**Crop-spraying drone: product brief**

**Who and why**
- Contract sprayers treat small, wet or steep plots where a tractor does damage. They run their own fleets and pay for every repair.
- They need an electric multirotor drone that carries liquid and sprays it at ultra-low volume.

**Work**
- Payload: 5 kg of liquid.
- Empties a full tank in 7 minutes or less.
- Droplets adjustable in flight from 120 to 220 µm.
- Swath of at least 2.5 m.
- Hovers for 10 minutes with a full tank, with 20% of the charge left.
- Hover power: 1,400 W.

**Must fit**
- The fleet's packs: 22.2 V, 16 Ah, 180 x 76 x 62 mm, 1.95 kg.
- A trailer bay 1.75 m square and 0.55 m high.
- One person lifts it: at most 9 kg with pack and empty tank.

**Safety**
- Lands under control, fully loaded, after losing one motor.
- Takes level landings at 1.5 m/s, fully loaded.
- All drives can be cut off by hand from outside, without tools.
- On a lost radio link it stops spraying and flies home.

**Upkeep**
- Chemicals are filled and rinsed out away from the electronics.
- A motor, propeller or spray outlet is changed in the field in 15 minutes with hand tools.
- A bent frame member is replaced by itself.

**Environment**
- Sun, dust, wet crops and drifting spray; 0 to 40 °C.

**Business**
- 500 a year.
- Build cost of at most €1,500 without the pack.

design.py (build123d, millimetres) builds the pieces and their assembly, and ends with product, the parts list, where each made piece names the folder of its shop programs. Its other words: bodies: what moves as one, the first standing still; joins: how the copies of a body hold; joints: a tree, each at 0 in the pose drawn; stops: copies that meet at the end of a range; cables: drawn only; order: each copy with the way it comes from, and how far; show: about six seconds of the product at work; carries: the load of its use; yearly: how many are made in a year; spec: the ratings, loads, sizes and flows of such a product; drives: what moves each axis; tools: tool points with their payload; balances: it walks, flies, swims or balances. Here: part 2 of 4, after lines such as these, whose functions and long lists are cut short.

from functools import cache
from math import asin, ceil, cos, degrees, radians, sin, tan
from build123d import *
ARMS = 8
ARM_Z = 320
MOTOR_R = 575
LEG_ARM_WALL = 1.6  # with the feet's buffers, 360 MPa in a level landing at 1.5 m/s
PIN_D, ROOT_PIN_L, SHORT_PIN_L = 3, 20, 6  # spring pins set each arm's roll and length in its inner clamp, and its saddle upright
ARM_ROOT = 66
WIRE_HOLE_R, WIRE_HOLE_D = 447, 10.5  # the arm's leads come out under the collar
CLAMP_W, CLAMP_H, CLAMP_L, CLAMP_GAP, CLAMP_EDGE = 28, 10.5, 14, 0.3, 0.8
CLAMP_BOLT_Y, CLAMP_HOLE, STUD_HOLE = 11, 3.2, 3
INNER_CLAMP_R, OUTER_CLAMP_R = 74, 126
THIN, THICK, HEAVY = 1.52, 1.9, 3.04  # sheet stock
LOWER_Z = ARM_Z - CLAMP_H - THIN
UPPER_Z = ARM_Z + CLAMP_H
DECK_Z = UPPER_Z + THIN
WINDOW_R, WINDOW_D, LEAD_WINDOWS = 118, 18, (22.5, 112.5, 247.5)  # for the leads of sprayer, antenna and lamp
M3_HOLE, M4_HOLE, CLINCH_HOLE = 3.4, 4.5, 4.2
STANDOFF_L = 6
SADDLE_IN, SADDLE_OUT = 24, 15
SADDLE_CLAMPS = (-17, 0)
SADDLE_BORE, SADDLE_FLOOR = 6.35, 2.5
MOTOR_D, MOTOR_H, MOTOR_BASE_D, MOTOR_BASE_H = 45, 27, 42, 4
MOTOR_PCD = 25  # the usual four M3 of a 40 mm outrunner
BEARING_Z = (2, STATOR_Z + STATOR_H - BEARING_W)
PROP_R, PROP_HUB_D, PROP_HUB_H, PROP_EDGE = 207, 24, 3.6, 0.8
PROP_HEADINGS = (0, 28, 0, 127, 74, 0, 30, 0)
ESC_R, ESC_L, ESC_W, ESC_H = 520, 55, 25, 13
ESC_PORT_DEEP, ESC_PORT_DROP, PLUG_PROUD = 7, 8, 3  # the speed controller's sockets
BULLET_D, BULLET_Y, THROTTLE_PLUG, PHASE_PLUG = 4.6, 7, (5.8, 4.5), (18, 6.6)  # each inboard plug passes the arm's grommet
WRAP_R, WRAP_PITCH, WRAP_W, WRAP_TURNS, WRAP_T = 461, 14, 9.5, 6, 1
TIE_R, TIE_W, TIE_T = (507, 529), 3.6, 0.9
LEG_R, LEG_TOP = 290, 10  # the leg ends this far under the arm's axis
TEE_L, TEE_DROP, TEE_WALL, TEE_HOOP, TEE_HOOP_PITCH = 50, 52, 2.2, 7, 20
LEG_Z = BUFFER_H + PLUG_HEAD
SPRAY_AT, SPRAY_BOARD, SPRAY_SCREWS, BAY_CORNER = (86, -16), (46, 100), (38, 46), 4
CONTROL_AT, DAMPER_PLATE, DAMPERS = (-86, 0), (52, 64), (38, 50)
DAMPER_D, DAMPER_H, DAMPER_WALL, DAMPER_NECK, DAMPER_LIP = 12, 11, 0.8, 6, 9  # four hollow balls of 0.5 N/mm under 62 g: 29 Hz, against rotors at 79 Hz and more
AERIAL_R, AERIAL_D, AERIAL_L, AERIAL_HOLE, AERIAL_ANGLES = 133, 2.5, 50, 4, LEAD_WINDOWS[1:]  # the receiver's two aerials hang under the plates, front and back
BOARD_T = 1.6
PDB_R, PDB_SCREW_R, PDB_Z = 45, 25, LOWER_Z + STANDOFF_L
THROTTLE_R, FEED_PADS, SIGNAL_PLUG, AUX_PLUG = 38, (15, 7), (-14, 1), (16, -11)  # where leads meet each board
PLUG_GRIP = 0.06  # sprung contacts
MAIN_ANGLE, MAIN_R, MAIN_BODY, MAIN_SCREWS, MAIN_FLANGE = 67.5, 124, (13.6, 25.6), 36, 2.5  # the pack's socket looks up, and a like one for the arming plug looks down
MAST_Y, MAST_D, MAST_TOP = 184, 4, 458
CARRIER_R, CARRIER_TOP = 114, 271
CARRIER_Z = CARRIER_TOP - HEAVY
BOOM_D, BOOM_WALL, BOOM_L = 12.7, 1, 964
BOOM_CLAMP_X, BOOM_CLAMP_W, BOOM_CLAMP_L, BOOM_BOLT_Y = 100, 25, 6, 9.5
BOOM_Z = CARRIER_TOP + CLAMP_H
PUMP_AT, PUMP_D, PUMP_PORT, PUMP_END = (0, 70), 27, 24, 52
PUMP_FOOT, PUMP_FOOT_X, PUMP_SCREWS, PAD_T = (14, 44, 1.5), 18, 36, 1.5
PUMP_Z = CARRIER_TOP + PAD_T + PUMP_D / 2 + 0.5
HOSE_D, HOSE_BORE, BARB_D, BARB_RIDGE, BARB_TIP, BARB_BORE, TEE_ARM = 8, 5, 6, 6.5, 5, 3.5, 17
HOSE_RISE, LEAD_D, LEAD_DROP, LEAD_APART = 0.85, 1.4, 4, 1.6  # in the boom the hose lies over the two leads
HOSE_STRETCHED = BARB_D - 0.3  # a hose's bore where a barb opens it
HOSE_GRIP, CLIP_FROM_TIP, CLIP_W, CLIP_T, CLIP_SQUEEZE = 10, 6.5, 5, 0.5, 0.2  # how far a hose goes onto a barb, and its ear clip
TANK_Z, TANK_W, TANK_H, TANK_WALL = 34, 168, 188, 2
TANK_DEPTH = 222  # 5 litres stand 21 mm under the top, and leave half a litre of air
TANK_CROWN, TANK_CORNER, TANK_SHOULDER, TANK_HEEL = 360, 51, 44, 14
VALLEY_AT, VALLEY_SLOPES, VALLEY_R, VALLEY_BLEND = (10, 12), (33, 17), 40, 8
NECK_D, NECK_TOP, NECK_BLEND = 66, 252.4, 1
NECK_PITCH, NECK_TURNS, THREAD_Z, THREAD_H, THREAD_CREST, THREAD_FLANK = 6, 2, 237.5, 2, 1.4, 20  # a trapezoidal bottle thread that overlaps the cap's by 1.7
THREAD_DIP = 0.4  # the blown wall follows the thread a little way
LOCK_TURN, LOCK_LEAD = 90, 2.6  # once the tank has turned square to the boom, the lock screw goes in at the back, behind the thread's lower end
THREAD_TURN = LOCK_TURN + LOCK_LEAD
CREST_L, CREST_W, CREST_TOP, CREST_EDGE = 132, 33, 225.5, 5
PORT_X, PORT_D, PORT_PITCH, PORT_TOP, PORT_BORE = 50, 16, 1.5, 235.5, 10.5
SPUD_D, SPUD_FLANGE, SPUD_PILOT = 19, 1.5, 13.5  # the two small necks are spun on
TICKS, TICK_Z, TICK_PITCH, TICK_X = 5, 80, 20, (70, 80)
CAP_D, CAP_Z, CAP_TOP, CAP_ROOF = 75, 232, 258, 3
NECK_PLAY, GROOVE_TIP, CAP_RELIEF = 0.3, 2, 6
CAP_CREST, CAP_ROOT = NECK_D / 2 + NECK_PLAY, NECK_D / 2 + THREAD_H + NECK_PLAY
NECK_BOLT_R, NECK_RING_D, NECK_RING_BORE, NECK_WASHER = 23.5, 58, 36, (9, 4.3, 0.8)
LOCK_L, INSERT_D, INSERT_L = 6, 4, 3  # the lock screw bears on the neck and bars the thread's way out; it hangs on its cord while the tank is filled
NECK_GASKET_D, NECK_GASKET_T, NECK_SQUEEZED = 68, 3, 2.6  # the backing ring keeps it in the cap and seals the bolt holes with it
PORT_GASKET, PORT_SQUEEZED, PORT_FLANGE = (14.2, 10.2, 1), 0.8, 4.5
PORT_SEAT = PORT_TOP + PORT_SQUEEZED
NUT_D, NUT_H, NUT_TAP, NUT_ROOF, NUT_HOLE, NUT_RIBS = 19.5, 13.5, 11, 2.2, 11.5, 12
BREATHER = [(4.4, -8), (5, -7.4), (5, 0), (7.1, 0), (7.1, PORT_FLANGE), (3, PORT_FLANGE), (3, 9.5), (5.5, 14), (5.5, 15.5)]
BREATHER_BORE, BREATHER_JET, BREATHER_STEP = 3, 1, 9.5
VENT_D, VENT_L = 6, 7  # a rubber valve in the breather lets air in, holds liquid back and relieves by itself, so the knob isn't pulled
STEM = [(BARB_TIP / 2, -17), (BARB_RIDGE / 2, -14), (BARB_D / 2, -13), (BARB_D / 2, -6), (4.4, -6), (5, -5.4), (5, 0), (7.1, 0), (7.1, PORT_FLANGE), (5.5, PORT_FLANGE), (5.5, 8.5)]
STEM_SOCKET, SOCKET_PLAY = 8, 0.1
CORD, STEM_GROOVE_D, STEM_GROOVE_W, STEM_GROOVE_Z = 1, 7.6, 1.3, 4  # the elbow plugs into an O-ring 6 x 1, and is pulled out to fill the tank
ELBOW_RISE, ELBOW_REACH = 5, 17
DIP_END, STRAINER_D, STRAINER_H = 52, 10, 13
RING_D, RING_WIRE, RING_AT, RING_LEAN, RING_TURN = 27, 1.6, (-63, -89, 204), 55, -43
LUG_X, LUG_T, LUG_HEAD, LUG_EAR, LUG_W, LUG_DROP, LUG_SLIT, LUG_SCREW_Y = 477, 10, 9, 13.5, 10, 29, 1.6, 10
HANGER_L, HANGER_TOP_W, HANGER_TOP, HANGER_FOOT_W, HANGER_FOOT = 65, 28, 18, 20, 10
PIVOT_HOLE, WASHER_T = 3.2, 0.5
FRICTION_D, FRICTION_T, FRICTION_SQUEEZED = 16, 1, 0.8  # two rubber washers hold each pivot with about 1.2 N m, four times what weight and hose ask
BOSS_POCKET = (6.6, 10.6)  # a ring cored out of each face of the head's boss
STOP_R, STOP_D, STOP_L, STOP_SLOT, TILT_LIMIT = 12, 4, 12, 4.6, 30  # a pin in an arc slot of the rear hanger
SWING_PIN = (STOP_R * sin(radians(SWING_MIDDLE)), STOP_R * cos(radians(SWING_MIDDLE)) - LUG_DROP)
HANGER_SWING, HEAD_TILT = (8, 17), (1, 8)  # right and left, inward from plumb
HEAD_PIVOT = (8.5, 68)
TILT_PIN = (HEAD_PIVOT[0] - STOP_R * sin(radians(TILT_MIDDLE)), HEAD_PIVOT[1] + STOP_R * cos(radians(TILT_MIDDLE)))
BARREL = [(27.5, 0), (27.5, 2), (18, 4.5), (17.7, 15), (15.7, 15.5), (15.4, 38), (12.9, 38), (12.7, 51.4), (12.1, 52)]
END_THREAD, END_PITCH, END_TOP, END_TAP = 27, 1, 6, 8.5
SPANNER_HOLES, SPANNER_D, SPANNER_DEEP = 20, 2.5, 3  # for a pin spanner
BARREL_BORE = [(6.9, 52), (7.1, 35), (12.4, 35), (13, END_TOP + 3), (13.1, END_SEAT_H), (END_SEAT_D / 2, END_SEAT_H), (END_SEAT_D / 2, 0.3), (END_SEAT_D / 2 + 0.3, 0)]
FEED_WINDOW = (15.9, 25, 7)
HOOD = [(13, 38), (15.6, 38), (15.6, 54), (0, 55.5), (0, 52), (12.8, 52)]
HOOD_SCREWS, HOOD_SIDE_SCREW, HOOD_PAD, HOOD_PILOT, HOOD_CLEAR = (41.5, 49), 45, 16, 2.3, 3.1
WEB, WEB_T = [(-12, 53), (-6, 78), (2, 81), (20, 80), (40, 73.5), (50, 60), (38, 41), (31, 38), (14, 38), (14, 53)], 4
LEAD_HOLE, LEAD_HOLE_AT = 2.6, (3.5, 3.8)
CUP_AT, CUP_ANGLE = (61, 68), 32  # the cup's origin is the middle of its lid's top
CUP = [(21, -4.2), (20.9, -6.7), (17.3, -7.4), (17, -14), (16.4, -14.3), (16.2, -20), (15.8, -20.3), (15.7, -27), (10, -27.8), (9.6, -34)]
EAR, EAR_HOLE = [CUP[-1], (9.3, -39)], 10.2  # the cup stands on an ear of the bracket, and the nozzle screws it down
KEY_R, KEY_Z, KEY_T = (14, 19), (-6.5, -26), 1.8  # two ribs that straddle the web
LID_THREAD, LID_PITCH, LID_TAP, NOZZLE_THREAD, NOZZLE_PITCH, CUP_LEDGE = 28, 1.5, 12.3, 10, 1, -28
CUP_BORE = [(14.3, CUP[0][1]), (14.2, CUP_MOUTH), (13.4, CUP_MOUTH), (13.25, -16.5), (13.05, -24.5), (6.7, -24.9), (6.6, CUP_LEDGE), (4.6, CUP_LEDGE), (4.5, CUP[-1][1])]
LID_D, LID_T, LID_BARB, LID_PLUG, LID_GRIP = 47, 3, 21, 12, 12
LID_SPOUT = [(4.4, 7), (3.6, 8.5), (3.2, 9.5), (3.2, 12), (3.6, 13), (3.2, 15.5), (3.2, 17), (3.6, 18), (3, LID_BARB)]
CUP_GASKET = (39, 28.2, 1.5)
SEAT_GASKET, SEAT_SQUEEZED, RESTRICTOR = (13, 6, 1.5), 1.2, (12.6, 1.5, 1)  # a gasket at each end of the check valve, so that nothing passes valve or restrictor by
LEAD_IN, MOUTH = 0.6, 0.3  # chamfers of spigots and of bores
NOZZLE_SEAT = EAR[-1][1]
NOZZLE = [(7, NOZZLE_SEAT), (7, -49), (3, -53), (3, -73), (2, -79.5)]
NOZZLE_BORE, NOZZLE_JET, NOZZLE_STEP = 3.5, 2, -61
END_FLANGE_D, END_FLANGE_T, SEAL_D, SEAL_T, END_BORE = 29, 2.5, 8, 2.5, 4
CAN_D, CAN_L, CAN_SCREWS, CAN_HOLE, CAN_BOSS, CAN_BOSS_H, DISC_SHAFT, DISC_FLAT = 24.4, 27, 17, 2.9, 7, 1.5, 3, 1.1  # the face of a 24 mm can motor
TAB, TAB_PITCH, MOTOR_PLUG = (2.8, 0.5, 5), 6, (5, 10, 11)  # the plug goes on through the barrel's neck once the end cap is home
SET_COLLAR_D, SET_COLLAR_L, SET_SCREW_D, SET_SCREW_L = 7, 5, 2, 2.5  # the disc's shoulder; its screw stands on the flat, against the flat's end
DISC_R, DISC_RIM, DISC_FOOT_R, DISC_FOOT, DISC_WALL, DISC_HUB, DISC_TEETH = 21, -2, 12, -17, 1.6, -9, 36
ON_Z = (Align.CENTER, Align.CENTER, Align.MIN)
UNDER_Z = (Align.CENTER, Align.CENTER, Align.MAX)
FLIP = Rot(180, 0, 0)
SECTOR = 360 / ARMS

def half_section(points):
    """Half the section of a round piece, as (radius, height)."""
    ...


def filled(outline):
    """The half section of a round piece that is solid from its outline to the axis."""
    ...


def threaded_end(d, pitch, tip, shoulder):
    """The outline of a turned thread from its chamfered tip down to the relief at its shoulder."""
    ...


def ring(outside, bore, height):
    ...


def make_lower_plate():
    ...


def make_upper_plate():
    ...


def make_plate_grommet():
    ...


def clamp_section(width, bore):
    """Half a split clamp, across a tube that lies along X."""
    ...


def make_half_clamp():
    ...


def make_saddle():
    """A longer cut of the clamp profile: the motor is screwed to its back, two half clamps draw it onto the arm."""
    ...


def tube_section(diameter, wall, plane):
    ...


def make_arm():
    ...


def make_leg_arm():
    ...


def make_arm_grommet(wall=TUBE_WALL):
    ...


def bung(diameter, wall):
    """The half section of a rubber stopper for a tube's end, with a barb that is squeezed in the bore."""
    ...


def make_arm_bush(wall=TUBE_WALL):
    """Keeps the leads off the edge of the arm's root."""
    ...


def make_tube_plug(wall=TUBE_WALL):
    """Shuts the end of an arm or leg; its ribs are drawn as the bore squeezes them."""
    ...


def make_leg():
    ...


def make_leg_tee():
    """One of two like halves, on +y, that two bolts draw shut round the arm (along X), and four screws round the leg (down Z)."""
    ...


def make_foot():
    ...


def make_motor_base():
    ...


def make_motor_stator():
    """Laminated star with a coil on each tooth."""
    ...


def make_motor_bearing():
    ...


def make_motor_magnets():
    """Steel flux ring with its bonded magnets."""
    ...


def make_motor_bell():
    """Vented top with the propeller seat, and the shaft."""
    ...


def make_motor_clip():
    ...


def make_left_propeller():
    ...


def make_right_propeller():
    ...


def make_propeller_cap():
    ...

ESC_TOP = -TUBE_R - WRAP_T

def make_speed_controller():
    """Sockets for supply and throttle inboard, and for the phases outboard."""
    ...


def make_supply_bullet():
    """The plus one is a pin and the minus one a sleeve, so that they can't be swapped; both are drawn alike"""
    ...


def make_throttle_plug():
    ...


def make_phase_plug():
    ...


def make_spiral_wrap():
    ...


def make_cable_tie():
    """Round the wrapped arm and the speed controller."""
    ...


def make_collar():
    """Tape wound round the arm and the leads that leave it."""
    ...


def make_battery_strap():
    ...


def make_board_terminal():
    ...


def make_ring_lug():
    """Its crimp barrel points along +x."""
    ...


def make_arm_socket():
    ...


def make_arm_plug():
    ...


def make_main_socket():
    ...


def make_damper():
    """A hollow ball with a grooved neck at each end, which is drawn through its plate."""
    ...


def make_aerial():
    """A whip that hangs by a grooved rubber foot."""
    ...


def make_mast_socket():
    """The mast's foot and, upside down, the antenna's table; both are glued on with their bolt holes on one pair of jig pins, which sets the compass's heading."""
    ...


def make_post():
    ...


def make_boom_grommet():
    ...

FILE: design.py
def make_boom_bush():
    """Shuts the boom's end round the leads and the hose, which can slide in it; +x is down. A stock bush closes on them in this shape"""
    with BuildPart() as part:
        revolve(bung(BOOM_D, BOOM_WALL), Axis.Z)
        with Locations((-HOSE_RISE, 0)):
            Hole(HOSE_D / 2 + 0.05)
        with BuildSketch(), Locations((LEAD_DROP - 0.3, 0)):
            SlotCenterToCenter(LEAD_APART, LEAD_D + 0.7, rotation=90)
        extrude(amount=BOOM_D, both=True, mode=Mode.SUBTRACT)
    return part.part


def make_boom_clamp():
    with BuildPart() as part:
        extrude(clamp_section(BOOM_CLAMP_W, BOOM_D), BOOM_CLAMP_L / 2, both=True)
        with GridLocations(0, 2 * BOOM_BOLT_Y, 1, 2):
            Hole(CLAMP_HOLE / 2)
    return part.part


def lug_outline():
    with BuildSketch(Plane.YZ) as section:
        half, foot = LUG_W / 2, -LUG_DROP - FRICTION_D / 2
        Polygon((-LUG_HEAD, LUG_HEAD), (-LUG_HEAD, -LUG_HEAD), (-half, -LUG_HEAD), (-half, foot), (half, foot), (half, -LUG_HEAD), (LUG_EAR, -LUG_HEAD),
                (LUG_EAR, LUG_HEAD), align=None)
        fillet([v for v in section.vertices() if abs(abs(v.X) - half) < 0.01 and v.Y > foot + 1], 1.7)
        fillet([v for v in section.vertices() if v.X < -LUG_HEAD + 0.01 and v.Y > 0], 6)
    return section.sketch


def make_boom_lug():
    """Pinches the boom's end; its tongue carries the hangers."""
    with BuildPart() as part:
        extrude(lug_outline(), LUG_T / 2, both=True)
        with Locations(Pos(-LUG_T / 2, 0) * Rot(0, -90, 0)):
            CounterSinkHole(BOOM_D / 2, BOOM_D / 2 + MOUTH, counter_sink_angle=90)
        Box(LUG_T, LUG_EAR, LUG_SLIT, align=(Align.CENTER, Align.MIN, Align.CENTER), mode=Mode.SUBTRACT)
        with Locations((0, LUG_SCREW_Y, 0)):
            Cylinder(CLAMP_HOLE / 2, LUG_HEAD, align=ON_Z, mode=Mode.SUBTRACT)
            Cylinder(3 / 2, LUG_HEAD, align=UNDER_Z, mode=Mode.SUBTRACT)
        with Locations(Plane.XZ):
            with Locations((0, -LUG_DROP)):
                Hole(PIVOT_HOLE / 2)
            with Locations(SWING_PIN):
                Hole(STOP_D / 2)
    return part.part


def hose_barb(length):
    with BuildPart() as part:
        revolve(filled([(BARB_D / 2, 0), (BARB_D / 2, length - 3), (BARB_RIDGE / 2, length - 3), (BARB_TIP / 2, length)]), Axis.Z)
    return part.part


def pump_foot():
    with BuildSketch() as sketch:
        RectangleRounded(*PUMP_FOOT[:2], 3)
        with GridLocations(0, PUMP_SCREWS, 1, 2):
            Circle(M3_HOLE / 2, mode=Mode.SUBTRACT)
    return sketch.sketch


def make_pump_pad():
    with BuildPart() as part:
        extrude(pump_foot(), PAD_T)
    return part.part


def make_pump():
    """Valve head with its two barbs, diaphragm case and motor can, along +x."""
    with BuildPart() as part:
        with BuildSketch():
            Polygon((-8, 0), (-8, PUMP_D / 2 - 1), (-7, PUMP_D / 2), (24, PUMP_D / 2), (24, CAN_D / 2), (PUMP_END, CAN_D / 2), (PUMP_END, 0), align=None)
            Polygon((8, 0), (8, 9), (20, 9), (20, 1.02), (27, 1.02), (27, 9.5), (47, 9.5), (47, 1.02), (PUMP_END - 1, 1.02), (PUMP_END - 1, 0), align=None, mode=Mode.SUBTRACT)
        revolve(axis=Axis.X)
        with Locations(Rot(90, 0, 0), Rot(-90, 0, 0)):
            add(hose_barb(PUMP_PORT))
        Cylinder(BARB_BORE / 2, 2 * PUMP_PORT, rotation=(90, 0, 0), mode=Mode.SUBTRACT)
        extrude(Pos(PUMP_FOOT_X, 0, CARRIER_TOP + PAD_T - PUMP_Z) * pump_foot(), PUMP_FOOT[2])
    return part.part


def make_pump_rotor():
    """Armature, shaft and the eccentric that works the diaphragm."""
    with BuildPart() as part:
        with BuildSketch():
            Polygon((12, 0), (12, 1), (27.1, 1), (27.1, 2), (29, 2), (29, 9), (43, 9), (43, 2.5), (46.9, 2.5), (46.9, 1), (PUMP_END - 1.5, 1), (PUMP_END - 1.5, 0), align=None)
        revolve(axis=Axis.X)
        with Locations((14, 0, 1.5)):
            Cylinder(5, 6, rotation=(0, 90, 0))
    return part.part


def make_hose_tee():
    """Its run lies in the boom, and its branch looks back through the slot."""
    with BuildPart() as part:
        with Locations(Rot(0, 90, 0), Rot(0, -90, 0), Rot(-90, 0, 0)):
            add(hose_barb(TEE_ARM))
        Cylinder(HOSE_D / 2, 2 * (TEE_ARM - HOSE_GRIP), rotation=(0, 90, 0))
        Cylinder(BARB_BORE / 2, 2 * TEE_ARM, rotation=(0, 90, 0), mode=Mode.SUBTRACT)
        Cylinder(BARB_BORE / 2 - 0.1, TEE_ARM, rotation=(-90, 0, 0), align=ON_Z, mode=Mode.SUBTRACT)
    return part.part


def make_link_hose():
    """From the tee's branch up to the pump's outlet; its origin is the tee's."""
    tee, pump, rise = TEE_ARM, PUMP_AT[1] - PUMP_PORT, PUMP_Z - BOOM_Z
    with BuildPart() as part:
        with BuildLine() as path:
            Line((0, tee - HOSE_GRIP, 0), (0, tee, 0))
            bend = TangentArc((0, tee, 0), (0, (tee + pump) / 2, rise / 2), tangent=(0, 1, 0))
            TangentArc(bend @ 1, (0, pump, rise), tangent=bend % 1)
            Line((0, pump, rise), (0, pump + HOSE_GRIP, rise))
        sweep(tube_section(HOSE_D, (HOSE_D - HOSE_BORE) / 2, Plane.XZ.offset(HOSE_GRIP - tee)), path.wire())
        with Locations((0, tee - HOSE_GRIP / 2, 0), (0, pump + HOSE_GRIP / 2, rise)):
            Cylinder(HOSE_STRETCHED / 2, HOSE_GRIP, rotation=(90, 0, 0), mode=Mode.SUBTRACT)
    return part.part


def make_hose_end():
    return ring(HOSE_D, HOSE_STRETCHED, HOSE_GRIP)


def make_head_hose_end():
    """Stretched over the lid's two ridges it grips with 2 bar, three times the pump's bypass, and needs no clip."""
    return ring(HOSE_D + 1, 2 * LID_SPOUT[2][0] - 0.3, LID_GRIP)


def make_hose_clip():
    """As pinched shut round a hose along Z, with its ear toward +x."""
    with BuildPart() as part:
        bore = (HOSE_D - CLIP_SQUEEZE) / 2
        Cylinder(bore + CLIP_T, CLIP_W)
        Box(bore + 2.5, 3, CLIP_W, align=(Align.MIN, Align.CENTER, Align.CENTER))
        Hole(bore)
    return part.part


# ---------------------------------------------------------------- Tank
def valley(inset):
    """One of the four hollows between the lobes of the base."""
    way = Vector(*[1 / tan(radians(slope)) for slope in VALLEY_SLOPES], 1).normalized()
    root = Vector(*VALLEY_AT, 0)
    plane = Plane(root - way * 30, x_dir=Vector(0, 0, 1).cross(way), z_dir=way)
    with BuildPart() as part:
        with BuildSketch(plane) as section:
            corners = [plane.to_local_coords(root + Vector(step)) for step in ((0, 0), (0, 140), (140, 0))]
            Polygon(*[(c.X, c.Y) for c in corners], align=None)
            fillet(section.vertices().sort_by(Axis.Y)[-1], VALLEY_R)
            if inset:
                offset(amount=inset)
        extrude(amount=200)
    return part.part


def creases(shape, below):
    """The edges under a height at which two faces meet at an angle."""
    faces, found = [(face, face.edges()) for face in shape.faces()], []
    for edge in shape.edges():
        normals = [face.normal_at(edge @ 0.5) for face, edges in faces if edge in edges]
        if edge.center().Z < below and normals[0].dot(normals[-1]) < 0.999:
            found.append(edge)
    return found


@cache
def tank_body(inset, neck_top):
    """The bottle as one solid, inset from its outside."""
    with BuildPart() as part:
        with BuildSketch(Plane.XY.offset(inset)) as plan:
            Rectangle(2 * TANK_DEPTH, 2 * TANK_DEPTH)
            for side in (1, -1):
                for centre in ((side * (TANK_CROWN - TANK_W / 2), 0), (0, side * (TANK_CROWN - TANK_DEPTH / 2))):
                    with Locations(centre):
                        Circle(TANK_CROWN - inset, mode=Mode.INTERSECT)
            fillet([v for v in plan.vertices() if min(abs(v.X), abs(v.Y)) > TANK_CORNER], TANK_CORNER - inset)
        extrude(amount=TANK_H - 2 * inset)
        fillet(part.edges().group_by(Axis.Z)[-1], TANK_SHOULDER - inset)
        fillet(part.edges().group_by(Axis.Z)[0], TANK_HEEL - inset)
        hollow = valley(inset)
        for pair in (hollow, hollow.mirror(Plane.XZ)):
            add([pair, pair.rotate(Axis.Z, 180)], mode=Mode.SUBTRACT)
        fillet(creases(part.part, TANK_H / 4), VALLEY_BLEND - inset)
        with BuildPart() as crest:
            with BuildSketch(Plane.XY.offset(TANK_H - 20)):
                SlotOverall(CREST_L - 2 * inset, CREST_W - 2 * inset)
            extrude(amount=CREST_TOP - TANK_Z - TANK_H + 20 - inset, taper=5)
            fillet(crest.edges().group_by(Axis.Z)[-1], CREST_EDGE - inset)
        with Locations((0, 0, TANK_H - 10)):
            Cylinder(NECK_D / 2 - inset, neck_top - TANK_Z - TANK_H + 10, align=ON_Z)
        fillet([e for e in creases(part.part, neck_top - TANK_Z - 1) if e.center().Z > TANK_H - 20], NECK_BLEND + inset)
    return part.part


def bottle_thread(root, crest, tip, z, turns):
    """A ridge that winds up from the back of the neck, and stands from the radius root to crest, where it is tip wide; z is the middle of its start."""
    with BuildPart() as part:
        with BuildSketch(Plane.XZ):
            half = tip / 2
            wide = half + (crest - root) * tan(radians(THREAD_FLANK))
            Polygon((root, z - wide), (crest + 0.02, z - half), (crest, z + half), (root, z + wide), align=None)
        sweep(path=Edge.make_helix(NECK_PITCH, NECK_PITCH * turns, root, (0, 0, z)), is_frenet=True)
    return part.part.rotate(Axis.Z, THREAD_TURN)


@cache
def tank_outside(neck_top):
    """With its thread and the ticks of its level scale."""
    with BuildPart() as part:
        add(tank_body(0, neck_top))
        with BuildPart(mode=Mode.PRIVATE) as ticks:
            with Locations(*[(TICK_X[0], -20, TICK_Z - TANK_Z + k * TICK_PITCH) for k in range(TICKS)]):
                Box(TICK_X[1] - TICK_X[0], TANK_DEPTH, 1.5, align=(Align.MIN, Align.MAX, Align.CENTER))
            add(tank_body(0.25, neck_top), mode=Mode.SUBTRACT)
        add(ticks.part, mode=Mode.SUBTRACT)
        add(bottle_thread(NECK_D / 2 - 0.3, NECK_D / 2 + THREAD_H, THREAD_CREST, THREAD_Z - TANK_Z, NECK_TURNS))
    return part.part


def make_tank():
    with BuildPart() as part:
        add(tank_outside(NECK_TOP))
        add(tank_body(TANK_WALL, NECK_TOP + 1), mode=Mode.SUBTRACT)
        bore = NECK_D / 2 - TANK_WALL
        add(bottle_thread(bore - 0.3, bore + THREAD_DIP, THREAD_CREST / 2, THREAD_Z - TANK_Z, NECK_TURNS), mode=Mode.SUBTRACT)
        with Locations((0, 0, CREST_TOP - TANK_Z)), GridLocations(2 * PORT_X, 0, 2, 1):
            Hole(SPUD_PILOT / 2, 2 * TANK_WALL)
    return part.part


SPUD_H = PORT_TOP - CREST_TOP


def make_port_spud():
    """A threaded neck whose flange is spin-welded to the tank's crest."""
    with BuildPart() as part:
        pilot = SPUD_PILOT / 2 - 0.1
        revolve(filled([*threaded_end(PORT_D, PORT_PITCH, SPUD_H, SPUD_FLANGE), (SPUD_D / 2, SPUD_FLANGE), (SPUD_D / 2, 0), (pilot, 0), (pilot, -TANK_WALL)]), Axis.Z)
        with Locations((0, 0, SPUD_H)):
            CounterSinkHole(PORT_BORE / 2, PORT_BORE / 2 + MOUTH, counter_sink_angle=90)
    return part.part


CAP_H = CAP_TOP - CAP_Z
CAP_DEEP = CAP_H - CAP_ROOF
CAP_BORE = [(CAP_ROOT + 0.3, 0), (CAP_CREST, THREAD_H + 0.3), (CAP_CREST, CAP_DEEP)]
GROOVE_Z = THREAD_Z - CAP_Z + (GROOVE_TIP - THREAD_CREST) / 2 + NECK_PLAY * tan(radians(THREAD_FLANK)) - 0.02  # the tank's thread lies on the groove's lower flank


def make_neck_cap():
    with BuildPart() as part:
        Cylinder(CAP_D / 2, CAP_H, align=ON_Z)
        chamfer(part.edges().group_by(Axis.Z)[0], LEAD_IN)
        revolve(filled(CAP_BORE), Axis.Z, mode=Mode.SUBTRACT)
        groove = bottle_thread(CAP_CREST - 0.3, CAP_ROOT, GROOVE_TIP, GROOVE_Z - 2 * NECK_PITCH, 1)
        for k in range(ceil((CAP_DEEP - CAP_RELIEF) / NECK_PITCH) + 1):
            add(Pos(0, 0, k * NECK_PITCH) * groove, mode=Mode.SUBTRACT)
        with Locations((0, 0, CAP_DEEP)):
            Cylinder(CAP_ROOT + 0.1, CAP_RELIEF, align=UNDER_Z, mode=Mode.SUBTRACT)
        with PolarLocations(NECK_BOLT_R, 4, 45):
            Hole(M4_HOLE / 2)
        with Locations(radial(THREAD_Z - CAP_Z, LOCK_TURN, CAP_D / 2)):
            Hole(INSERT_D / 2, 6)
    return part.part


def neck_ring(diameter, height):
    with BuildPart() as part:
        extrude(tube_section(diameter, (diameter - NECK_RING_BORE) / 2, Plane.XY), height)
        with PolarLocations(NECK_BOLT_R, 4, 45):
            Hole(M4_HOLE / 2)
    return part.part


def make_neck_spacer():
    return neck_ring(CAP_D, CARRIER_Z - CAP_TOP)


def make_backing_ring():
    return neck_ring(NECK_RING_D, THIN)


def make_neck_gasket():
    return neck_ring(NECK_GASKET_D, NECK_GASKET_T)


def make_port_gasket():
    return ring(*PORT_GASKET)


def union_nut_as_moulded():
    """Its origin is the face that bears on the flange."""
    with BuildPart() as part:
        with BuildSketch(Plane.XY.offset(-NUT_H)):
            Circle(NUT_D / 2)
            with PolarLocations(NUT_D / 2 - 0.2, NUT_RIBS):
                Circle(1)
        extrude(amount=NUT_H + NUT_ROOF, taper=1)
        core = (PORT_D - PORT_PITCH) / 2
        Cone(core + 0.1, core - 0.05, NUT_H, align=UNDER_Z, mode=Mode.SUBTRACT)
        Hole(NUT_HOLE / 2)
    return part.part


def make_union_nut():
    with BuildPart() as part:
        add(union_nut_as_moulded())
        with Locations((0, 0, -NUT_H)):
            Hole(PORT_D / 2, NUT_TAP)
    return part.part


def make_breather():
    with BuildPart() as part:
        revolve(filled(BREATHER), Axis.Z)
        Hole(BREATHER_JET / 2)
        revolve(filled([(BREATHER_BORE / 2, BREATHER[0][1]), (BREATHER_BORE / 2, BREATHER_STEP - 0.6), (BREATHER_JET / 2, BREATHER_STEP)]), Axis.Z, mode=Mode.SUBTRACT)
        with Locations(Pos(0, 0, BREATHER[0][1]) * FLIP):
            CounterSinkHole(VENT_D / 2, VENT_D / 2 + MOUTH, VENT_L, 90)
    return part.part


def make_vent_valve():
    """A collar that is tight in the breather, and a bill that points into the tank; the bill's slit is undrawn"""
    with BuildPart() as part:
        collar = VENT_D / 2 + 0.15
        revolve(half_section([(0, 0), (0.6, 0), (2.2, 3), (collar, 3), (collar, VENT_L), (1.5, VENT_L), (1.5, 3), (0, 0.6)]), Axis.Z)
    return part.part


def make_outlet_stem():
    with BuildPart() as part:
        revolve(filled(STEM), Axis.Z)
        Hole(BARB_BORE / 2)
        with Locations((0, 0, STEM[-1][1])):
            CounterSinkHole((BARB_D + SOCKET_PLAY) / 2, BARB_D / 2 + MOUTH, STEM_SOCKET, 90)
        with Locations((0, 0, STEM_GROOVE_Z)):
            Cylinder(STEM_GROOVE_D / 2, STEM_GROOVE_W, align=ON_Z, mode=Mode.SUBTRACT)
    return part.part


def make_elbow():
    with BuildPart() as part:
        revolve(filled([(BARB_D / 2 - MOUTH, 0.5 - STEM_SOCKET), (BARB_D / 2, 1.5 - STEM_SOCKET), (BARB_D / 2, 0), (4.5, 0), (4.5, ELBOW_RISE + 3), (3, ELBOW_RISE + 4.5)]), Axis.Z)
        with Locations(Pos(0, 0, ELBOW_RISE) * Rot(-90, 0, 0)):
            add(hose_barb(ELBOW_REACH))
            Cylinder(BARB_BORE / 2, ELBOW_REACH, align=ON_Z, mode=Mode.SUBTRACT)
        with Locations((0, 0, ELBOW_RISE + 2.5)):
            Cylinder(2, 20, align=UNDER_Z, mode=Mode.SUBTRACT)
    return part.part


DIP_L = PORT_SEAT + STEM[3][1] - DIP_END


def make_dip_tube():
    """Soft, so that the strainer follows the liquid."""
    with BuildPart() as part:
        add(ring(HOSE_D, HOSE_BORE, DIP_L))
        with Locations((0, 0, DIP_L), FLIP):
            Hole(HOSE_STRETCHED / 2, HOSE_GRIP + 1)
    return part.part


def make_strainer():
    with BuildPart() as part:
        Cylinder(STRAINER_D / 2, STRAINER_H, align=UNDER_Z)
        add(hose_barb(HOSE_GRIP))
        Hole(BARB_BORE / 2)
    return part.part


def make_pull_ring():
    with BuildPart() as part:
        Torus((RING_D - RING_WIRE) / 2, RING_WIRE / 2)
    return part.part


# ---------------------------------------------------------------- Hangers and spray heads
def hanger_outline():
    """Flat, with the upper pivot at the origin and the lower one on -y."""
    with BuildSketch() as sketch:
        top, foot = HANGER_TOP_W / 2 + 0.5, HANGER_FOOT_W / 2
        Polygon((-foot, -HANGER_L - HANGER_FOOT), (foot, -HANGER_L - HANGER_FOOT), (top, HANGER_TOP), (-top, HANGER_TOP), align=None)
        fillet(sketch.vertices().group_by(Axis.Y)[-1], top - 2)
        fillet(sketch.vertices().group_by(Axis.Y)[0], 6)
        with Locations((0, 0), (0, -HANGER_L)):
            Circle(M3_HOLE / 2, mode=Mode.SUBTRACT)
    return sketch.sketch


def make_front_hanger():
    with BuildPart() as part:
        extrude(hanger_outline(), THICK)
    return part.part


def make_rear_hanger():
    with BuildPart() as part:
        swing = TILT_LIMIT - degrees((STOP_SLOT - STOP_D) / 2 / STOP_R)
        with BuildSketch():
            add(hanger_outline())
            with Locations((0, 0), (0, -HANGER_L)):
                SlotArc(Edge.make_circle(STOP_R, start_angle=90 - swing, end_angle=90 + swing), STOP_SLOT, mode=Mode.SUBTRACT)
        extrude(amount=THICK)
    return part.part


def make_friction_washer():
    return ring(FRICTION_D, PIVOT_HOLE, FRICTION_T)


# The five screws of the hood: height, and the turn about the barrel from +x
HOOD_HOLES = [(z, turn) for turn in (90, 270) for z in HOOD_SCREWS] + [(HOOD_SIDE_SCREW, 180)]
IN_CUP = Pos(CUP_AT[0], 0, CUP_AT[1]) * Rot(0, CUP_ANGLE, 0)


def radial(z, turn, radius):
    return Rot(0, 0, turn) * Pos(radius, 0, z) * Rot(0, 90, 0)


def feed_window():
    """The way of the feed nozzle through the barrel's flange, with draft upward."""
    with BuildPart() as part:
        start, end, width = FEED_WINDOW
        with BuildSketch(), Locations(((start + end) / 2 + 0.15, 0)):
            RectangleRounded(end - start - 0.3, width, 2)
        extrude(amount=17, taper=-1)
    return part.part


def barrel_as_moulded():
    with BuildPart() as part:
        revolve(half_section(BARREL + BARREL_BORE), Axis.Z)
        add(feed_window(), mode=Mode.SUBTRACT)
    return part.part


def make_head_barrel():
    with BuildPart() as part:
        add(barrel_as_moulded())
        Hole(END_THREAD / 2, END_TAP)
        with Locations(*[radial(z, turn, HOOD_PAD) for z, turn in HOOD_HOLES]):
            Hole(HOOD_PILOT / 2, 10)
    return part.part


def cup_ear():
    """Its faces have draft to both sides of the web."""
    with BuildPart() as part:
        revolve(filled(EAR), Axis.Z)
        (radius, top), (_, bottom) = EAR
        fall = (radius + 1) * tan(radians(0.8))
        with BuildSketch(Plane.YZ):
            Polygon((0, top), (-radius - 1, top - fall), (-radius - 1, bottom + fall), (0, bottom), (radius + 1, bottom + fall), (radius + 1, top - fall), align=None)
        extrude(amount=radius + 1, both=True, mode=Mode.INTERSECT)
    return part.part


def bracket_outside():
    """Hood, web, pivot bosses and the cup's ear, before the hood is hollowed."""
    with BuildPart() as part:
        revolve(half_section([(0, HOOD[0][1]), *HOOD[1:4]]), Axis.Z)
        with BuildSketch(Plane.XZ):
            Polygon(*WEB, align=None)
            with Locations(Pos(*CUP_AT) * Rot(0, 0, -CUP_ANGLE)):
                Polygon((0, 0), (0, CUP[-1][1]), *[(-r - 0.15, z - 0.15 * (z > CUP[-1][1])) for r, z in CUP[::-1]], (-CUP[0][0] - 0.15, 0), align=None, mode=Mode.SUBTRACT)
        extrude(amount=WEB_T / 2, both=True)
        add(IN_CUP * cup_ear())
        for side in (1, -1):
            for at, radius in ((HEAD_PIVOT, FRICTION_D / 2), (TILT_PIN, STOP_D + 0.4)):
                with BuildSketch(Plane.XZ), Locations(at):
                    Circle(radius + 0.2)
                extrude(amount=side * LUG_W / 2, taper=2)
            with BuildSketch(Plane.XZ.offset(side * 13)), Locations((0, sum(HOOD_SCREWS) / 2)):
                SlotCenterToCenter(HOOD_SCREWS[1] - HOOD_SCREWS[0], 6.6, rotation=90)
            extrude(amount=side * (HOOD_PAD - 13), taper=3)
    return part.part


def hood_room():
    """The socket for the barrel, with the holes of the motor's leads."""
    with BuildPart() as part:
        revolve(filled([HOOD[0], HOOD[-1]]), Axis.Z)
        with Locations((LEAD_HOLE_AT[0], 0, HOOD[-1][1] - 1)), GridLocations(0, 2 * LEAD_HOLE_AT[1], 1, 2):
            Cylinder(LEAD_HOLE / 2, 5, align=ON_Z)
    return part.part


def boss_pocket():
    with BuildPart() as part:
        inside, outside, floor = BOSS_POCKET[0] / 2, BOSS_POCKET[1] / 2, WEB_T / 2 - 0.5
        revolve(half_section([(inside + 0.15, floor), (outside - 0.15, floor), (outside, LUG_W / 2), (inside, LUG_W / 2)]), Axis.Z)
    return part.part


def bracket_as_moulded():
    with BuildPart() as part:
        add(bracket_outside())
        add(hood_room(), mode=Mode.SUBTRACT)
        for side in (1, -1):
            with BuildSketch(Plane.XZ):  # cored pilots of the pivot and the stop pin
                for at, diameter in ((HEAD_PIVOT, PIVOT_HOLE), (TILT_PIN, STOP_D)):
                    with Locations(at):
                        Circle(diameter / 2 - 0.3)
            extrude(amount=side * LUG_W / 2, taper=-1, mode=Mode.SUBTRACT)
            with Locations(Pos(HEAD_PIVOT[0], 0, HEAD_PIVOT[1]) * Rot(side * 90, 0, 0)):
                add(boss_pocket(), mode=Mode.SUBTRACT)
    return part.part


def make_head_bracket():
    with BuildPart() as part:
        add(bracket_as_moulded())
        with Locations(Plane.XZ):
            with Locations(HEAD_PIVOT):
                Hole(PIVOT_HOLE / 2)
            with Locations(TILT_PIN):
                Hole(STOP_D / 2)
        with Locations(*[radial(z, turn, HOOD_PAD) for z, turn in HOOD_HOLES]):
            Hole(HOOD_CLEAR / 2, 6)
        with Locations(IN_CUP * Pos(0, 0, EAR[0][1])):
            Cylinder(EAR_HOLE / 2, EAR[0][1] - EAR[1][1], align=UNDER_Z, mode=Mode.SUBTRACT)
    return part.part


def cup_as_moulded():
    with BuildPart() as part:
        revolve(filled(CUP), Axis.Z)
        with BuildSketch(Plane.XY.offset(KEY_Z[0])), Locations((-sum(KEY_R) / 2, 0)), GridLocations(0, WEB_T + KEY_T + 0.2, 1, 2):
            Rectangle(KEY_R[1] - KEY_R[0], KEY_T)
        extrude(amount=KEY_Z[1] - KEY_Z[0], taper=0.7)
        revolve(filled(CUP_BORE), Axis.Z, mode=Mode.SUBTRACT)
    return part.part


def make_feed_cup():
    with BuildPart() as part:
        add(cup_as_moulded())
        with Locations((0, 0, CUP[0][1])):
            Hole(LID_THREAD / 2, LID_TAP)
            Hole(NOZZLE_THREAD / 2, -CUP[-1][1])
    return part.part


def lid_with(plug, spout):
    """The rim between a hollow plug and a hose barb with these outlines."""
    with BuildPart() as part:
        rim, hollow = LID_D / 2, LID_THREAD / 2 - 2.9
        revolve(half_section([(2.3, -LID_T), (hollow - 0.2, -LID_T), (hollow, -LID_PLUG), *plug, (rim, -LID_T), (rim - 0.1, -1), (rim - 1.1, 0),
                              (4.8, 0), *spout, (2, LID_BARB)]), Axis.Z)
    return part.part


def make_cup_lid():
    return lid_with([(r, -z) for r, z in threaded_end(LID_THREAD, LID_PITCH, LID_PLUG, LID_T)], LID_SPOUT)


def make_cup_gasket():
    return ring(*CUP_GASKET)


def make_seat_gasket():
    return ring(*SEAT_GASKET)


VALVE_TOP, RESTRICTOR_TOP = -LID_T - SEAT_SQUEEZED, CUP_LEDGE + RESTRICTOR[2]


def make_check_valve():
    """Its collar carries the upper gasket."""
    with BuildPart() as part:
        foot, collar = RESTRICTOR[0] / 2, SEAT_GASKET[1] / 2
        revolve(filled([(foot, RESTRICTOR_TOP + SEAT_SQUEEZED), (foot, -23), (5.5, -23), (5.5, VALVE_TOP - 2), (7.5, VALVE_TOP - 2), (7.5, VALVE_TOP), (collar, VALVE_TOP),
                        (collar, VALVE_TOP + 0.7)]), Axis.Z)
        Hole(2, -CUP_LEDGE)
    return part.part


def make_restrictor():
    return ring(*RESTRICTOR)


def make_lead_seal():
    return ring(LEAD_HOLE + 0.3, LEAD_D, 3)


def make_nozzle():
    with BuildPart() as part:
        passage = [(NOZZLE_JET / 2, NOZZLE[-1][1]), (NOZZLE_JET / 2, NOZZLE_STEP), (NOZZLE_BORE / 2, NOZZLE_STEP + 0.45), (NOZZLE_BORE / 2, CUP_LEDGE)]
        revolve(half_section(threaded_end(NOZZLE_THREAD, NOZZLE_PITCH, CUP_LEDGE, NOZZLE_SEAT) + NOZZLE + passage), Axis.Z)
    return part.part


def make_end_cap():
    with BuildPart() as part:
        revolve(filled([*threaded_end(END_THREAD, END_PITCH, END_TOP, 0), (END_FLANGE_D / 2, 0), (END_FLANGE_D / 2, -END_FLANGE_T)]), Axis.Z)
        Hole(END_BORE / 2)
        with Locations((0, 0, END_TOP)):
            Hole(CAN_BOSS / 2 + 0.05, CAN_BOSS_H + 0.2)
        with Locations(Pos(0, 0, -END_FLANGE_T) * FLIP):
            CounterSinkHole(SEAL_D / 2, SEAL_D / 2 + MOUTH, SEAL_T, 90)
        with GridLocations(0, CAN_SCREWS, 1, 2):
            Hole(CAN_HOLE / 2)
        with Locations(Pos(0, 0, -END_FLANGE_T) * FLIP), GridLocations(SPANNER_HOLES, 0, 2, 1):
            Hole(SPANNER_D / 2, SPANNER_DEEP)
    return part.part

def make_shaft_seal():
    """Its rubber case is over, and its lip under, the size that it fits."""
    return ring(SEAL_D + 0.3, DISC_SHAFT - 0.3, SEAL_T)


def make_disc_motor():
    """Its origin is its face; the can stands above."""
    with BuildPart() as part:
        bush = DISC_SHAFT / 2 + 0.02
        revolve(half_section([(bush, -CAN_BOSS_H), (CAN_BOSS / 2, -CAN_BOSS_H), (CAN_BOSS / 2, 0), (CAN_D / 2, 0), (CAN_D / 2, CAN_L), (0, CAN_L), (0, CAN_L - 0.8),
                              (bush, CAN_L - 0.8), (bush, CAN_L - 3), (9.5, CAN_L - 3), (9.5, 5), (bush, 5)]), Axis.Z)
        with GridLocations(0, CAN_SCREWS, 1, 2):
            Cylinder(2.5 / 2, 4.3, align=ON_Z, mode=Mode.SUBTRACT)
        with Locations((0, 0, CAN_L)), GridLocations(0, TAB_PITCH, 1, 2):
            Box(*TAB, align=ON_Z)
    return part.part


def make_disc_motor_plug():
    with BuildPart() as part:
        Box(*MOTOR_PLUG, align=ON_Z)
        fillet(part.edges().filter_by(Axis.Z), 1)
        with GridLocations(0, TAB_PITCH, 1, 2):
            Box(TAB[0], TAB[1] - PLUG_GRIP, TAB[2] + 1, align=ON_Z, mode=Mode.SUBTRACT)
    return part.part


SET_SCREW_Z = DISC_HUB + SET_COLLAR_L / 2


def make_set_collar():
    with BuildPart() as part:
        add(ring(SET_COLLAR_D, DISC_SHAFT + 0.02, SET_COLLAR_L))
        with Locations(radial(SET_COLLAR_L / 2, 0, 0)):
            Cylinder(SET_SCREW_D / 2, SET_COLLAR_D, align=ON_Z, mode=Mode.SUBTRACT)
    return part.part


def make_disc_rotor():
    """Armature, commutator and the shaft with its flat and threaded end."""
    with BuildPart() as part:
        shaft, tip = DISC_SHAFT / 2, DISC_FOOT - 6 - END_TOP
        revolve(filled([(shaft, tip), (shaft, 5.1), (2.5, 5.1), (2.5, 7), (9, 7), (9, 19), (3, 19), (3, CAN_L - 3.1), (shaft, CAN_L - 3.1), (shaft, CAN_L - 1.2)]), Axis.Z)
        with Locations((DISC_FLAT, 0, SET_SCREW_Z + SET_SCREW_D / 2 - END_TOP)):
            Box(2, 4, 20, align=(Align.MIN, Align.CENTER, Align.MAX), mode=Mode.SUBTRACT)
    return part.part


def make_disc():
    """A cone, open upward, that flings the liquid off its toothed rim."""
    with BuildPart() as part:
        lip, floor = DISC_RIM - 2, DISC_FOOT + DISC_WALL
        revolve(half_section([(0, DISC_FOOT), (DISC_FOOT_R - 2, DISC_FOOT), (DISC_FOOT_R + 1.2, DISC_FOOT + 1.8), (DISC_R, lip), (DISC_R - 0.1, DISC_RIM), (DISC_R - 1.2, DISC_RIM),
                              (DISC_FOOT_R, floor + 1.4), (DISC_FOOT_R - 2.4, floor), (3.7, floor), (3.5, DISC_HUB), (0, DISC_HUB)]), Axis.Z)
        with Locations((0, 0, DISC_RIM)), PolarLocations(DISC_R - 1, DISC_TEETH):
            Box(4, 1.2, 1.2, rotation=(45, 0, 0), mode=Mode.SUBTRACT)
        with BuildSketch(Plane.XY.offset(DISC_FOOT)):
            Circle(DISC_SHAFT / 2 + 0.05)
            with Locations((DISC_FLAT + 0.05, 0)):
                Rectangle(2, 4, align=(Align.MIN, Align.CENTER), mode=Mode.SUBTRACT)
        extrude(amount=DISC_HUB - DISC_FOOT, mode=Mode.SUBTRACT)
    return part.part


# ---------------------------------------------------------------- Standard parts
@cache
def button_screw(d, length):
    """ISO 7380"""
    head, high, key = {2.5: (4.7, 1.4, 1.5), 3: (5.7, 1.65, 2), 4: (7.6, 2.2, 2.5), 5: (9.5, 2.75, 3)}[d]
    with BuildPart() as part:
        revolve(filled([(d / 2 - 0.3, -length), (d / 2, 0.3 - length), (d / 2, 0), (head / 2, 0), (head / 2, 0.15 * high), (0.42 * head, 0.55 * high), (0.25 * head, high)]), Axis.Z)
        with BuildSketch(Plane.XY.offset(high)):
            RegularPolygon(key / 2, 6, major_radius=False)
        extrude(amount=-0.65 * high, mode=Mode.SUBTRACT)
    return part.part


@cache
def locknut(d):
    """ISO 10511"""
    flats, body, high = {3: (5.5, 2.4, 4), 4: (7, 3.2, 5)}[d]
    with BuildPart() as part:
        with BuildSketch():
            RegularPolygon(flats / 2, 6, major_radius=False)
        extrude(amount=body)
        revolve(filled([(0.47 * flats, body), (0.4 * flats, high)]), Axis.Z)
        Hole(d / 2)
    return part.part


def tapping_screw(length):
    with BuildPart() as part:
        revolve(filled([(0.3, -length), (1.45, 2.3 - length), (1.45, 0), (2.75, 0), (2.75, 1.4), (1.8, 2.4)]), Axis.Z)
        with Locations((0, 0, 2.4)), PolarLocations(0, 2, 0, 180):
            Box(3, 0.7, 2.4, mode=Mode.SUBTRACT)
    return part.part


def thumb_screw(length):
    with BuildPart() as part:
        revolve(filled([(1.5, -length), (1.5, 0), (4, 0), (4, 3), (3.5, 3.5)]), Axis.Z)
    return part.part


def high_knurled_screw(length):
    """DIN 464 M3"""
    with BuildPart() as part:
        revolve(filled([(1.5, -length), (1.5, 0), (3, 0), (3, 5), (5.6, 5), (6, 5.4), (6, 7.1), (5.6, 7.5)]), Axis.Z)
    return part.part


def set_screw(d, length):
    """ISO 4026"""
    with BuildPart() as part:
        revolve(filled([(0.38 * d, -length), (d / 2, 0.12 * d - length), (d / 2, 0)]), Axis.Z)
        with BuildSketch():
            RegularPolygon(0.225 * d, 6, major_radius=False)
        extrude(amount=-d / 2, mode=Mode.SUBTRACT)
    return part.part


@cache
def clinch_stud(length):
    with BuildPart() as part:
        revolve(filled([(STUD_HOLE / 2, 0), (STUD_HOLE / 2, length - 0.36), (STUD_HOLE / 2 - 0.36, length)]), Axis.Z)
    return part.part


@cache
def spring_pin(length):
    """ISO 8752, as its hole closes it."""
    with BuildPart() as part:
        extrude(tube_section(PIN_D, 0.6, Plane.XY), length)
        chamfer(part.edges().filter_by(GeomType.CIRCLE).group_by(SortBy.RADIUS)[-1], MOUTH)
        Box(PIN_D, 0.2, length, align=(Align.MIN, Align.CENTER, Align.MIN), mode=Mode.SUBTRACT)
    return part.part


def knurled_nut():
    """DIN 466 M3"""
    with BuildPart() as part:
        revolve(half_section([(1.5, 0), (3, 0), (3, 5), (5.6, 5), (6, 5.4), (6, 7.1), (5.6, 7.5), (1.5, 7.5)]), Axis.Z)
    return part.part


def brass_insert():
    with BuildPart() as part:
        Cylinder(INSERT_D / 2, INSERT_L, align=UNDER_Z)
        Hole(3 / 2)
    return part.part


def clinch_nut():
    with BuildPart() as part:
        revolve(half_section([(1.5, -0.9), (CLINCH_HOLE / 2, -0.9), (CLINCH_HOLE / 2, 0), (3.15, 0), (3.15, 1.5), (1.5, 1.5)]), Axis.Z)
    return part.part


def grooved_pin():
    """ISO 8740; the lips beside its three grooves are drawn as the hole presses them back."""
    with BuildPart() as part:
        Cylinder(STOP_D / 2, STOP_L, align=ON_Z)
        chamfer(part.edges().filter_by(GeomType.CIRCLE), 0.4)
        with PolarLocations(STOP_D / 2, 3):
            Box(0.3, 0.3, STOP_L, rotation=(0, 0, 45), align=ON_Z, mode=Mode.SUBTRACT)
    return part.part


# ---------------------------------------------------------------- Places
def pairs(pitch):
    return [Pos(0, side * pitch / 2) for side in (1, -1)]


def corners(size):
    return [Pos(x * size[0] / 2, y * size[1] / 2) for x in (1, -1) for y in (1, -1)]


def around(radius, count, start=0):
    return [Rot(0, 0, start + k * 360 / count) * Pos(radius, 0) for k in range(count)]


def up(z):
    return Pos(0, 0, z)


ARM = [Rot(0, 0, k * SECTOR) * up(ARM_Z) for k in range(ARMS)]  # 1 is on +x, 3 at the back, 7 at the front
FRONT = 6
INNER = [arm * Pos(INNER_CLAMP_R, 0) for arm in ARM]
OUTER = [arm * Pos(OUTER_CLAMP_R, 0) for arm in ARM]
TIP = [arm * Pos(MOTOR_R, 0) for arm in ARM]
MOTOR = [tip * up(CLAMP_H) for tip in TIP]
ROTOR = [motor * Rot(0, 0, PROP_HEADINGS[k] - k * SECTOR) for k, motor in enumerate(MOTOR)]
MOUNT_CLAMP = [tip * Pos(x, 0) * FLIP for tip in TIP for x in SADDLE_CLAMPS]
BOLT = pairs(2 * CLAMP_BOLT_Y)
LEG = [arm * Pos(LEG_R, 0) for arm in ARM[1::2]]
TEE = [leg * Rot(0, 0, turn) for leg in LEG for turn in (0, 180)]
MAST = ARM[2] * Pos(MAST_Y, 0)
PUCK = MAST * up(MAST_TOP - ARM_Z)
MAIN = Rot(0, 0, MAIN_ANGLE) * Pos(MAIN_R, 0, DECK_Z)
ARMING = MAIN * up(LOWER_Z - DECK_Z) * FLIP
MAIN_SCREW = [socket * side for socket in (MAIN, ARMING) for side in pairs(MAIN_SCREWS)]
FEED = [Rot(0, 0, MAIN_ANGLE) * Pos(FEED_PADS[0], 0, PDB_Z + BOARD_T) * side for side in pairs(2 * FEED_PADS[1])]  # plus, minus
AERIAL = [Rot(0, 0, angle) * Pos(AERIAL_R, 0, LOWER_Z) for angle in AERIAL_ANGLES]
ESC_PORT_Z = ESC_TOP - ESC_PORT_DROP
ESC_IN, ESC_OUT = ESC_R - ESC_L / 2, ESC_R + ESC_L / 2
CROSS_BOLT = [leg * Pos(side * TEE_HOOP_PITCH, 0) * Rot(90, 0, 0) for leg in LEG for side in (1, -1)]
SOCKETS = [up(PDB_Z + BOARD_T) * place for place in around(PDB_R, ARMS)]
SPRAY_BAY, CONTROL_BAY = Pos(*SPRAY_AT), Pos(*CONTROL_AT)
SPRAY_SCREW = [SPRAY_BAY * place for place in GridLocations(*SPRAY_SCREWS, 2, 3).locations]
DAMPED_Z = DECK_Z + DAMPER_H
BOOM_CLAMP = [Pos(side * BOOM_CLAMP_X, 0, BOOM_Z) for side in (1, -1)]
PUMP = Pos(*PUMP_AT, PUMP_Z)
NECK_BOLT = around(NECK_BOLT_R, 4, 45)
LOCK = radial(THREAD_Z, LOCK_TURN, CAP_ROOT + INSERT_L)
VENT, OUTLET = (Pos(side * PORT_X, 0, PORT_SEAT) for side in (-1, 1))
ELBOW = OUTLET * up(STEM[-1][1])
# The tee's branch, the pump's outlet, the tee's right and left, the pump's inlet and the elbow; z points out of each
BARB_TIPS = [up(BOOM_Z) * Pos(0, TEE_ARM) * Rot(-90, 0, 0), PUMP * Pos(0, -PUMP_PORT) * Rot(90, 0, 0), *[up(BOOM_Z) * Pos(side * TEE_ARM, 0) * Rot(0, side * 90, 0) for side in (1, -1)],
             PUMP * Pos(0, PUMP_PORT) * Rot(-90, 0, 0), ELBOW * Pos(0, ELBOW_REACH, ELBOW_RISE) * Rot(-90, 0, 0)]
CLIP = [tip * up(-CLIP_FROM_TIP) * Rot(0, 0, ear) for tip, ear in zip(BARB_TIPS, (-90, 90, 90, 90, -90, -90))]
WINDOW = [Rot(0, 0, angle) * Pos(WINDOW_R, 0) for angle in LEAD_WINDOWS]
RING = Pos(*RING_AT) * Rot(0, 0, RING_TURN) * Rot(RING_LEAN, 0, 0)
SIDES = ("right", "left")
LUG = [Rot(0, 0, turn) * Pos(LUG_X, 0, BOOM_Z) for turn in (0, 180)]
HANGER = [lug * up(-LUG_DROP) * Rot(0, swing, 0) for lug, swing in zip(LUG, HANGER_SWING)]
KNEE = [hanger * up(-HANGER_L) for hanger in HANGER]
HEAD = [knee * Rot(0, tilt - swing, 0) * Pos(-HEAD_PIVOT[0], 0, -HEAD_PIVOT[1]) for knee, swing, tilt in zip(KNEE, HANGER_SWING, HEAD_TILT)]
CUPS = [head * IN_CUP for head in HEAD]
TO_FRONT = [Rot(90, 0, 0), Rot(0, 0, 180) * Rot(90, 0, 0)]  # z toward -y, on either side
PIVOT = [place * front for places in (HANGER, KNEE) for place, front in zip(places, TO_FRONT)]  # upper right, upper left, lower right, lower left
CHEEK = LUG_W / 2 + FRICTION_SQUEEZED
STOP = [lug * Pos(SWING_PIN[0], 0, SWING_PIN[1]) * front for lug, front in zip(LUG, TO_FRONT)]
STOP += [head * Pos(TILT_PIN[0], 0, TILT_PIN[1]) * front for head, front in zip(HEAD, TO_FRONT)]

if __name__ == "__main__":
    half_clamp, arm, leg_arm, saddle, leg, tee, foot = make_half_clamp(), make_arm(), make_leg_arm(), make_saddle(), make_leg(), make_leg_tee(), make_foot()
    base, stator, bearing, magnets, bell, clip = make_motor_base(), make_motor_stator(), make_motor_bearing(), make_motor_magnets(), make_motor_bell(), make_motor_clip()
    left_prop, right_prop, prop_cap, tube_plug = make_left_propeller(), make_right_propeller(), make_propeller_cap(), make_tube_plug()
    esc, wrap, tie, collar, socket, plug = make_speed_controller(), make_spiral_wrap(), make_cable_tie(), make_collar(), make_arm_socket(), make_arm_plug()
    post, boom_clamp, lug, mast_socket, strap, damper = make_post(), make_boom_clamp(), make_boom_lug(), make_mast_socket(), make_battery_strap(), make_damper()
    cup, spud, port_gasket, union_nut, front_hanger, rear_hanger = make_feed_cup(), make_port_spud(), make_port_gasket(), make_union_nut(), make_front_hanger(), make_rear_hanger()
    barrel, bracket, lid, cup_gasket, nozzle, end_cap, disc = make_head_barrel(), make_head_bracket(), make_cup_lid(), make_cup_gasket(), make_nozzle(), make_end_cap(), make_disc()
    bush, valve, restrictor, seal, can, armature = make_boom_bush(), make_check_valve(), make_restrictor(), make_shaft_seal(), make_disc_motor(), make_disc_rotor()
    standoff, clinch, washer, pin, tapper, thumb = ring(CLINCH_HOLE, 3, STANDOFF_L), clinch_nut(), ring(7, 3.2, WASHER_T), grooved_pin(), tapping_screw(9.5), thumb_screw(5)
    plate_grommet, arm_grommet, arm_bush, boom_grommet, hose_clip = make_plate_grommet(), make_arm_grommet(), make_arm_bush(), make_boom_grommet(), make_hose_clip()
    friction_washer, seat_gasket, lead_seal = make_friction_washer(), make_seat_gasket(), make_lead_seal()
    hose_end, head_hose_end, main_socket, terminal, ring_lug, aerial = make_hose_end(), make_head_hose_end(), make_main_socket(), make_board_terminal(), make_ring_lug(), make_aerial()
    leg_arm_bush, leg_arm_grommet, leg_arm_plug = make_arm_bush(LEG_ARM_WALL), make_arm_grommet(LEG_ARM_WALL), make_tube_plug(LEG_ARM_WALL)
    bullet, throttle_plug, phase_plug, motor_plug, set_collar = make_supply_bullet(), make_throttle_plug(), make_phase_plug(), make_disc_motor_plug(), make_set_collar()
    assembly = Compound(children=[
        up(LOWER_Z) * make_lower_plate(),  # Lower plate-1
        up(UPPER_Z) * make_upper_plate(),  # Upper plate-1
        *[place * plate_grommet for place in [up(LOWER_Z) * WINDOW[0], *[up(UPPER_Z) * window for window in WINDOW]]],  # Plate grommet
        *[place * half_clamp for place in INNER + OUTER + [MAST]],  # Upper clamp
        *[place * FLIP * half_clamp for place in INNER + OUTER + [MAST]],  # Lower clamp
        *[place * bolt * up(CLAMP_H + THIN) * FLIP * clinch_stud(30) for place in INNER for bolt in BOLT],  # Inner bolt
        *[place * bolt * up(CLAMP_H + THIN) * FLIP * clinch_stud(35) for place in OUTER for bolt in BOLT],  # Outer bolt
        *[place * bolt * FLIP * up(CLAMP_H + THIN * (2 if k == ARMS + FRONT else 1)) * locknut(3) for k, place in enumerate(INNER + OUTER) for bolt in BOLT],  # Root nut
        *[place * Pos(ARM_ROOT, 0) * arm for place in ARM[::2]],  # Arm
        *[place * Pos(ARM_ROOT, 0) * leg_arm for place in ARM[1::2]],  # Leg arm
        *[place * up(-ROOT_PIN_L / 2) * spring_pin(ROOT_PIN_L) for place in INNER],  # Root pin
        *[place * Pos(ARM_ROOT, 0) * Rot(0, -90, 0) * arm_bush for place in ARM[::2]],  # Arm bush
        *[place * Pos(ARM_ROOT, 0) * Rot(0, -90, 0) * leg_arm_bush for place in ARM[1::2]],  # Leg arm bush
        *[place * Pos(WIRE_HOLE_R, 0) * FLIP * arm_grommet for place in ARM[::2]],  # Arm grommet
        *[place * Pos(WIRE_HOLE_R, 0) * FLIP * leg_arm_grommet for place in ARM[1::2]],  # Leg arm grommet
        *[place * Pos(WRAP_R, 0) * Rot(0, 90, 0) * wrap for place in ARM],  # Spiral wrap
        *[place * Pos(WIRE_HOLE_R, 0) * collar for place in ARM],  # Collar
        *[place * Pos(ESC_R, 0, ESC_TOP) * esc for place in ARM],  # Speed controller
        *[place * Pos(ESC_IN, 0, ESC_PORT_Z) * side * bullet for place in ARM for side in pairs(2 * BULLET_Y)],  # Supply bullet
        *[place * Pos(ESC_IN, 0, ESC_PORT_Z) * throttle_plug for place in ARM],  # Throttle plug
        *[place * Pos(ESC_OUT, 0, ESC_PORT_Z) * phase_plug for place in ARM],  # Phase plug
        *[place * Pos(radius, 0) * tie for place in ARM for radius in TIE_R],  # Cable tie
        *[place * Pos(SADDLE_OUT, 0) * Rot(0, 90, 0) * tube_plug for place in TIP[::2]],  # Tube plug
        *[place * up(LEG_Z - ARM_Z) * FLIP * tube_plug for place in LEG],  # Tube plug
        *[place * Pos(SADDLE_OUT, 0) * Rot(0, 90, 0) * leg_arm_plug for place in TIP[1::2]],  # Leg arm plug
        *[place * saddle for place in TIP],  # Saddle
        *[place * Pos(SADDLE_CLAMPS[0], 0, CLAMP_H - 0.2 - SHORT_PIN_L) * spring_pin(SHORT_PIN_L) for place in TIP],  # Saddle pin
        *[place * half_clamp for place in MOUNT_CLAMP],  # Mount clamp
        *[place * bolt * up(CLAMP_H) * button_screw(3, 16) for place in MOUNT_CLAMP for bolt in BOLT],  # Mount screw
        *[place * hole * FLIP * up(SADDLE_FLOOR) * button_screw(3, 6) for place in MOTOR for hole in around(MOTOR_PCD / 2, 4, 45)],  # Motor screw
        *[place * base for place in MOTOR],  # Motor base
        *[place * stator for place in MOTOR],  # Motor stator
        *[place * up(z) * bearing for place in MOTOR for z in BEARING_Z],  # Motor bearing
        *[place * magnets for place in ROTOR],  # Motor magnets
        *[place * bell for place in ROTOR],  # Motor bell
        *[place * up(BEARING_Z[0] - 0.65) * clip for place in ROTOR],  # Motor clip
        *[place * up(MOTOR_H) * left_prop for place in ROTOR[::2]],  # Left propeller
        *[place * up(MOTOR_H) * right_prop for place in ROTOR[1::2]],  # Right propeller
        *[place * up(MOTOR_H + PROP_HUB_H) * prop_cap for place in ROTOR],  # Propeller cap
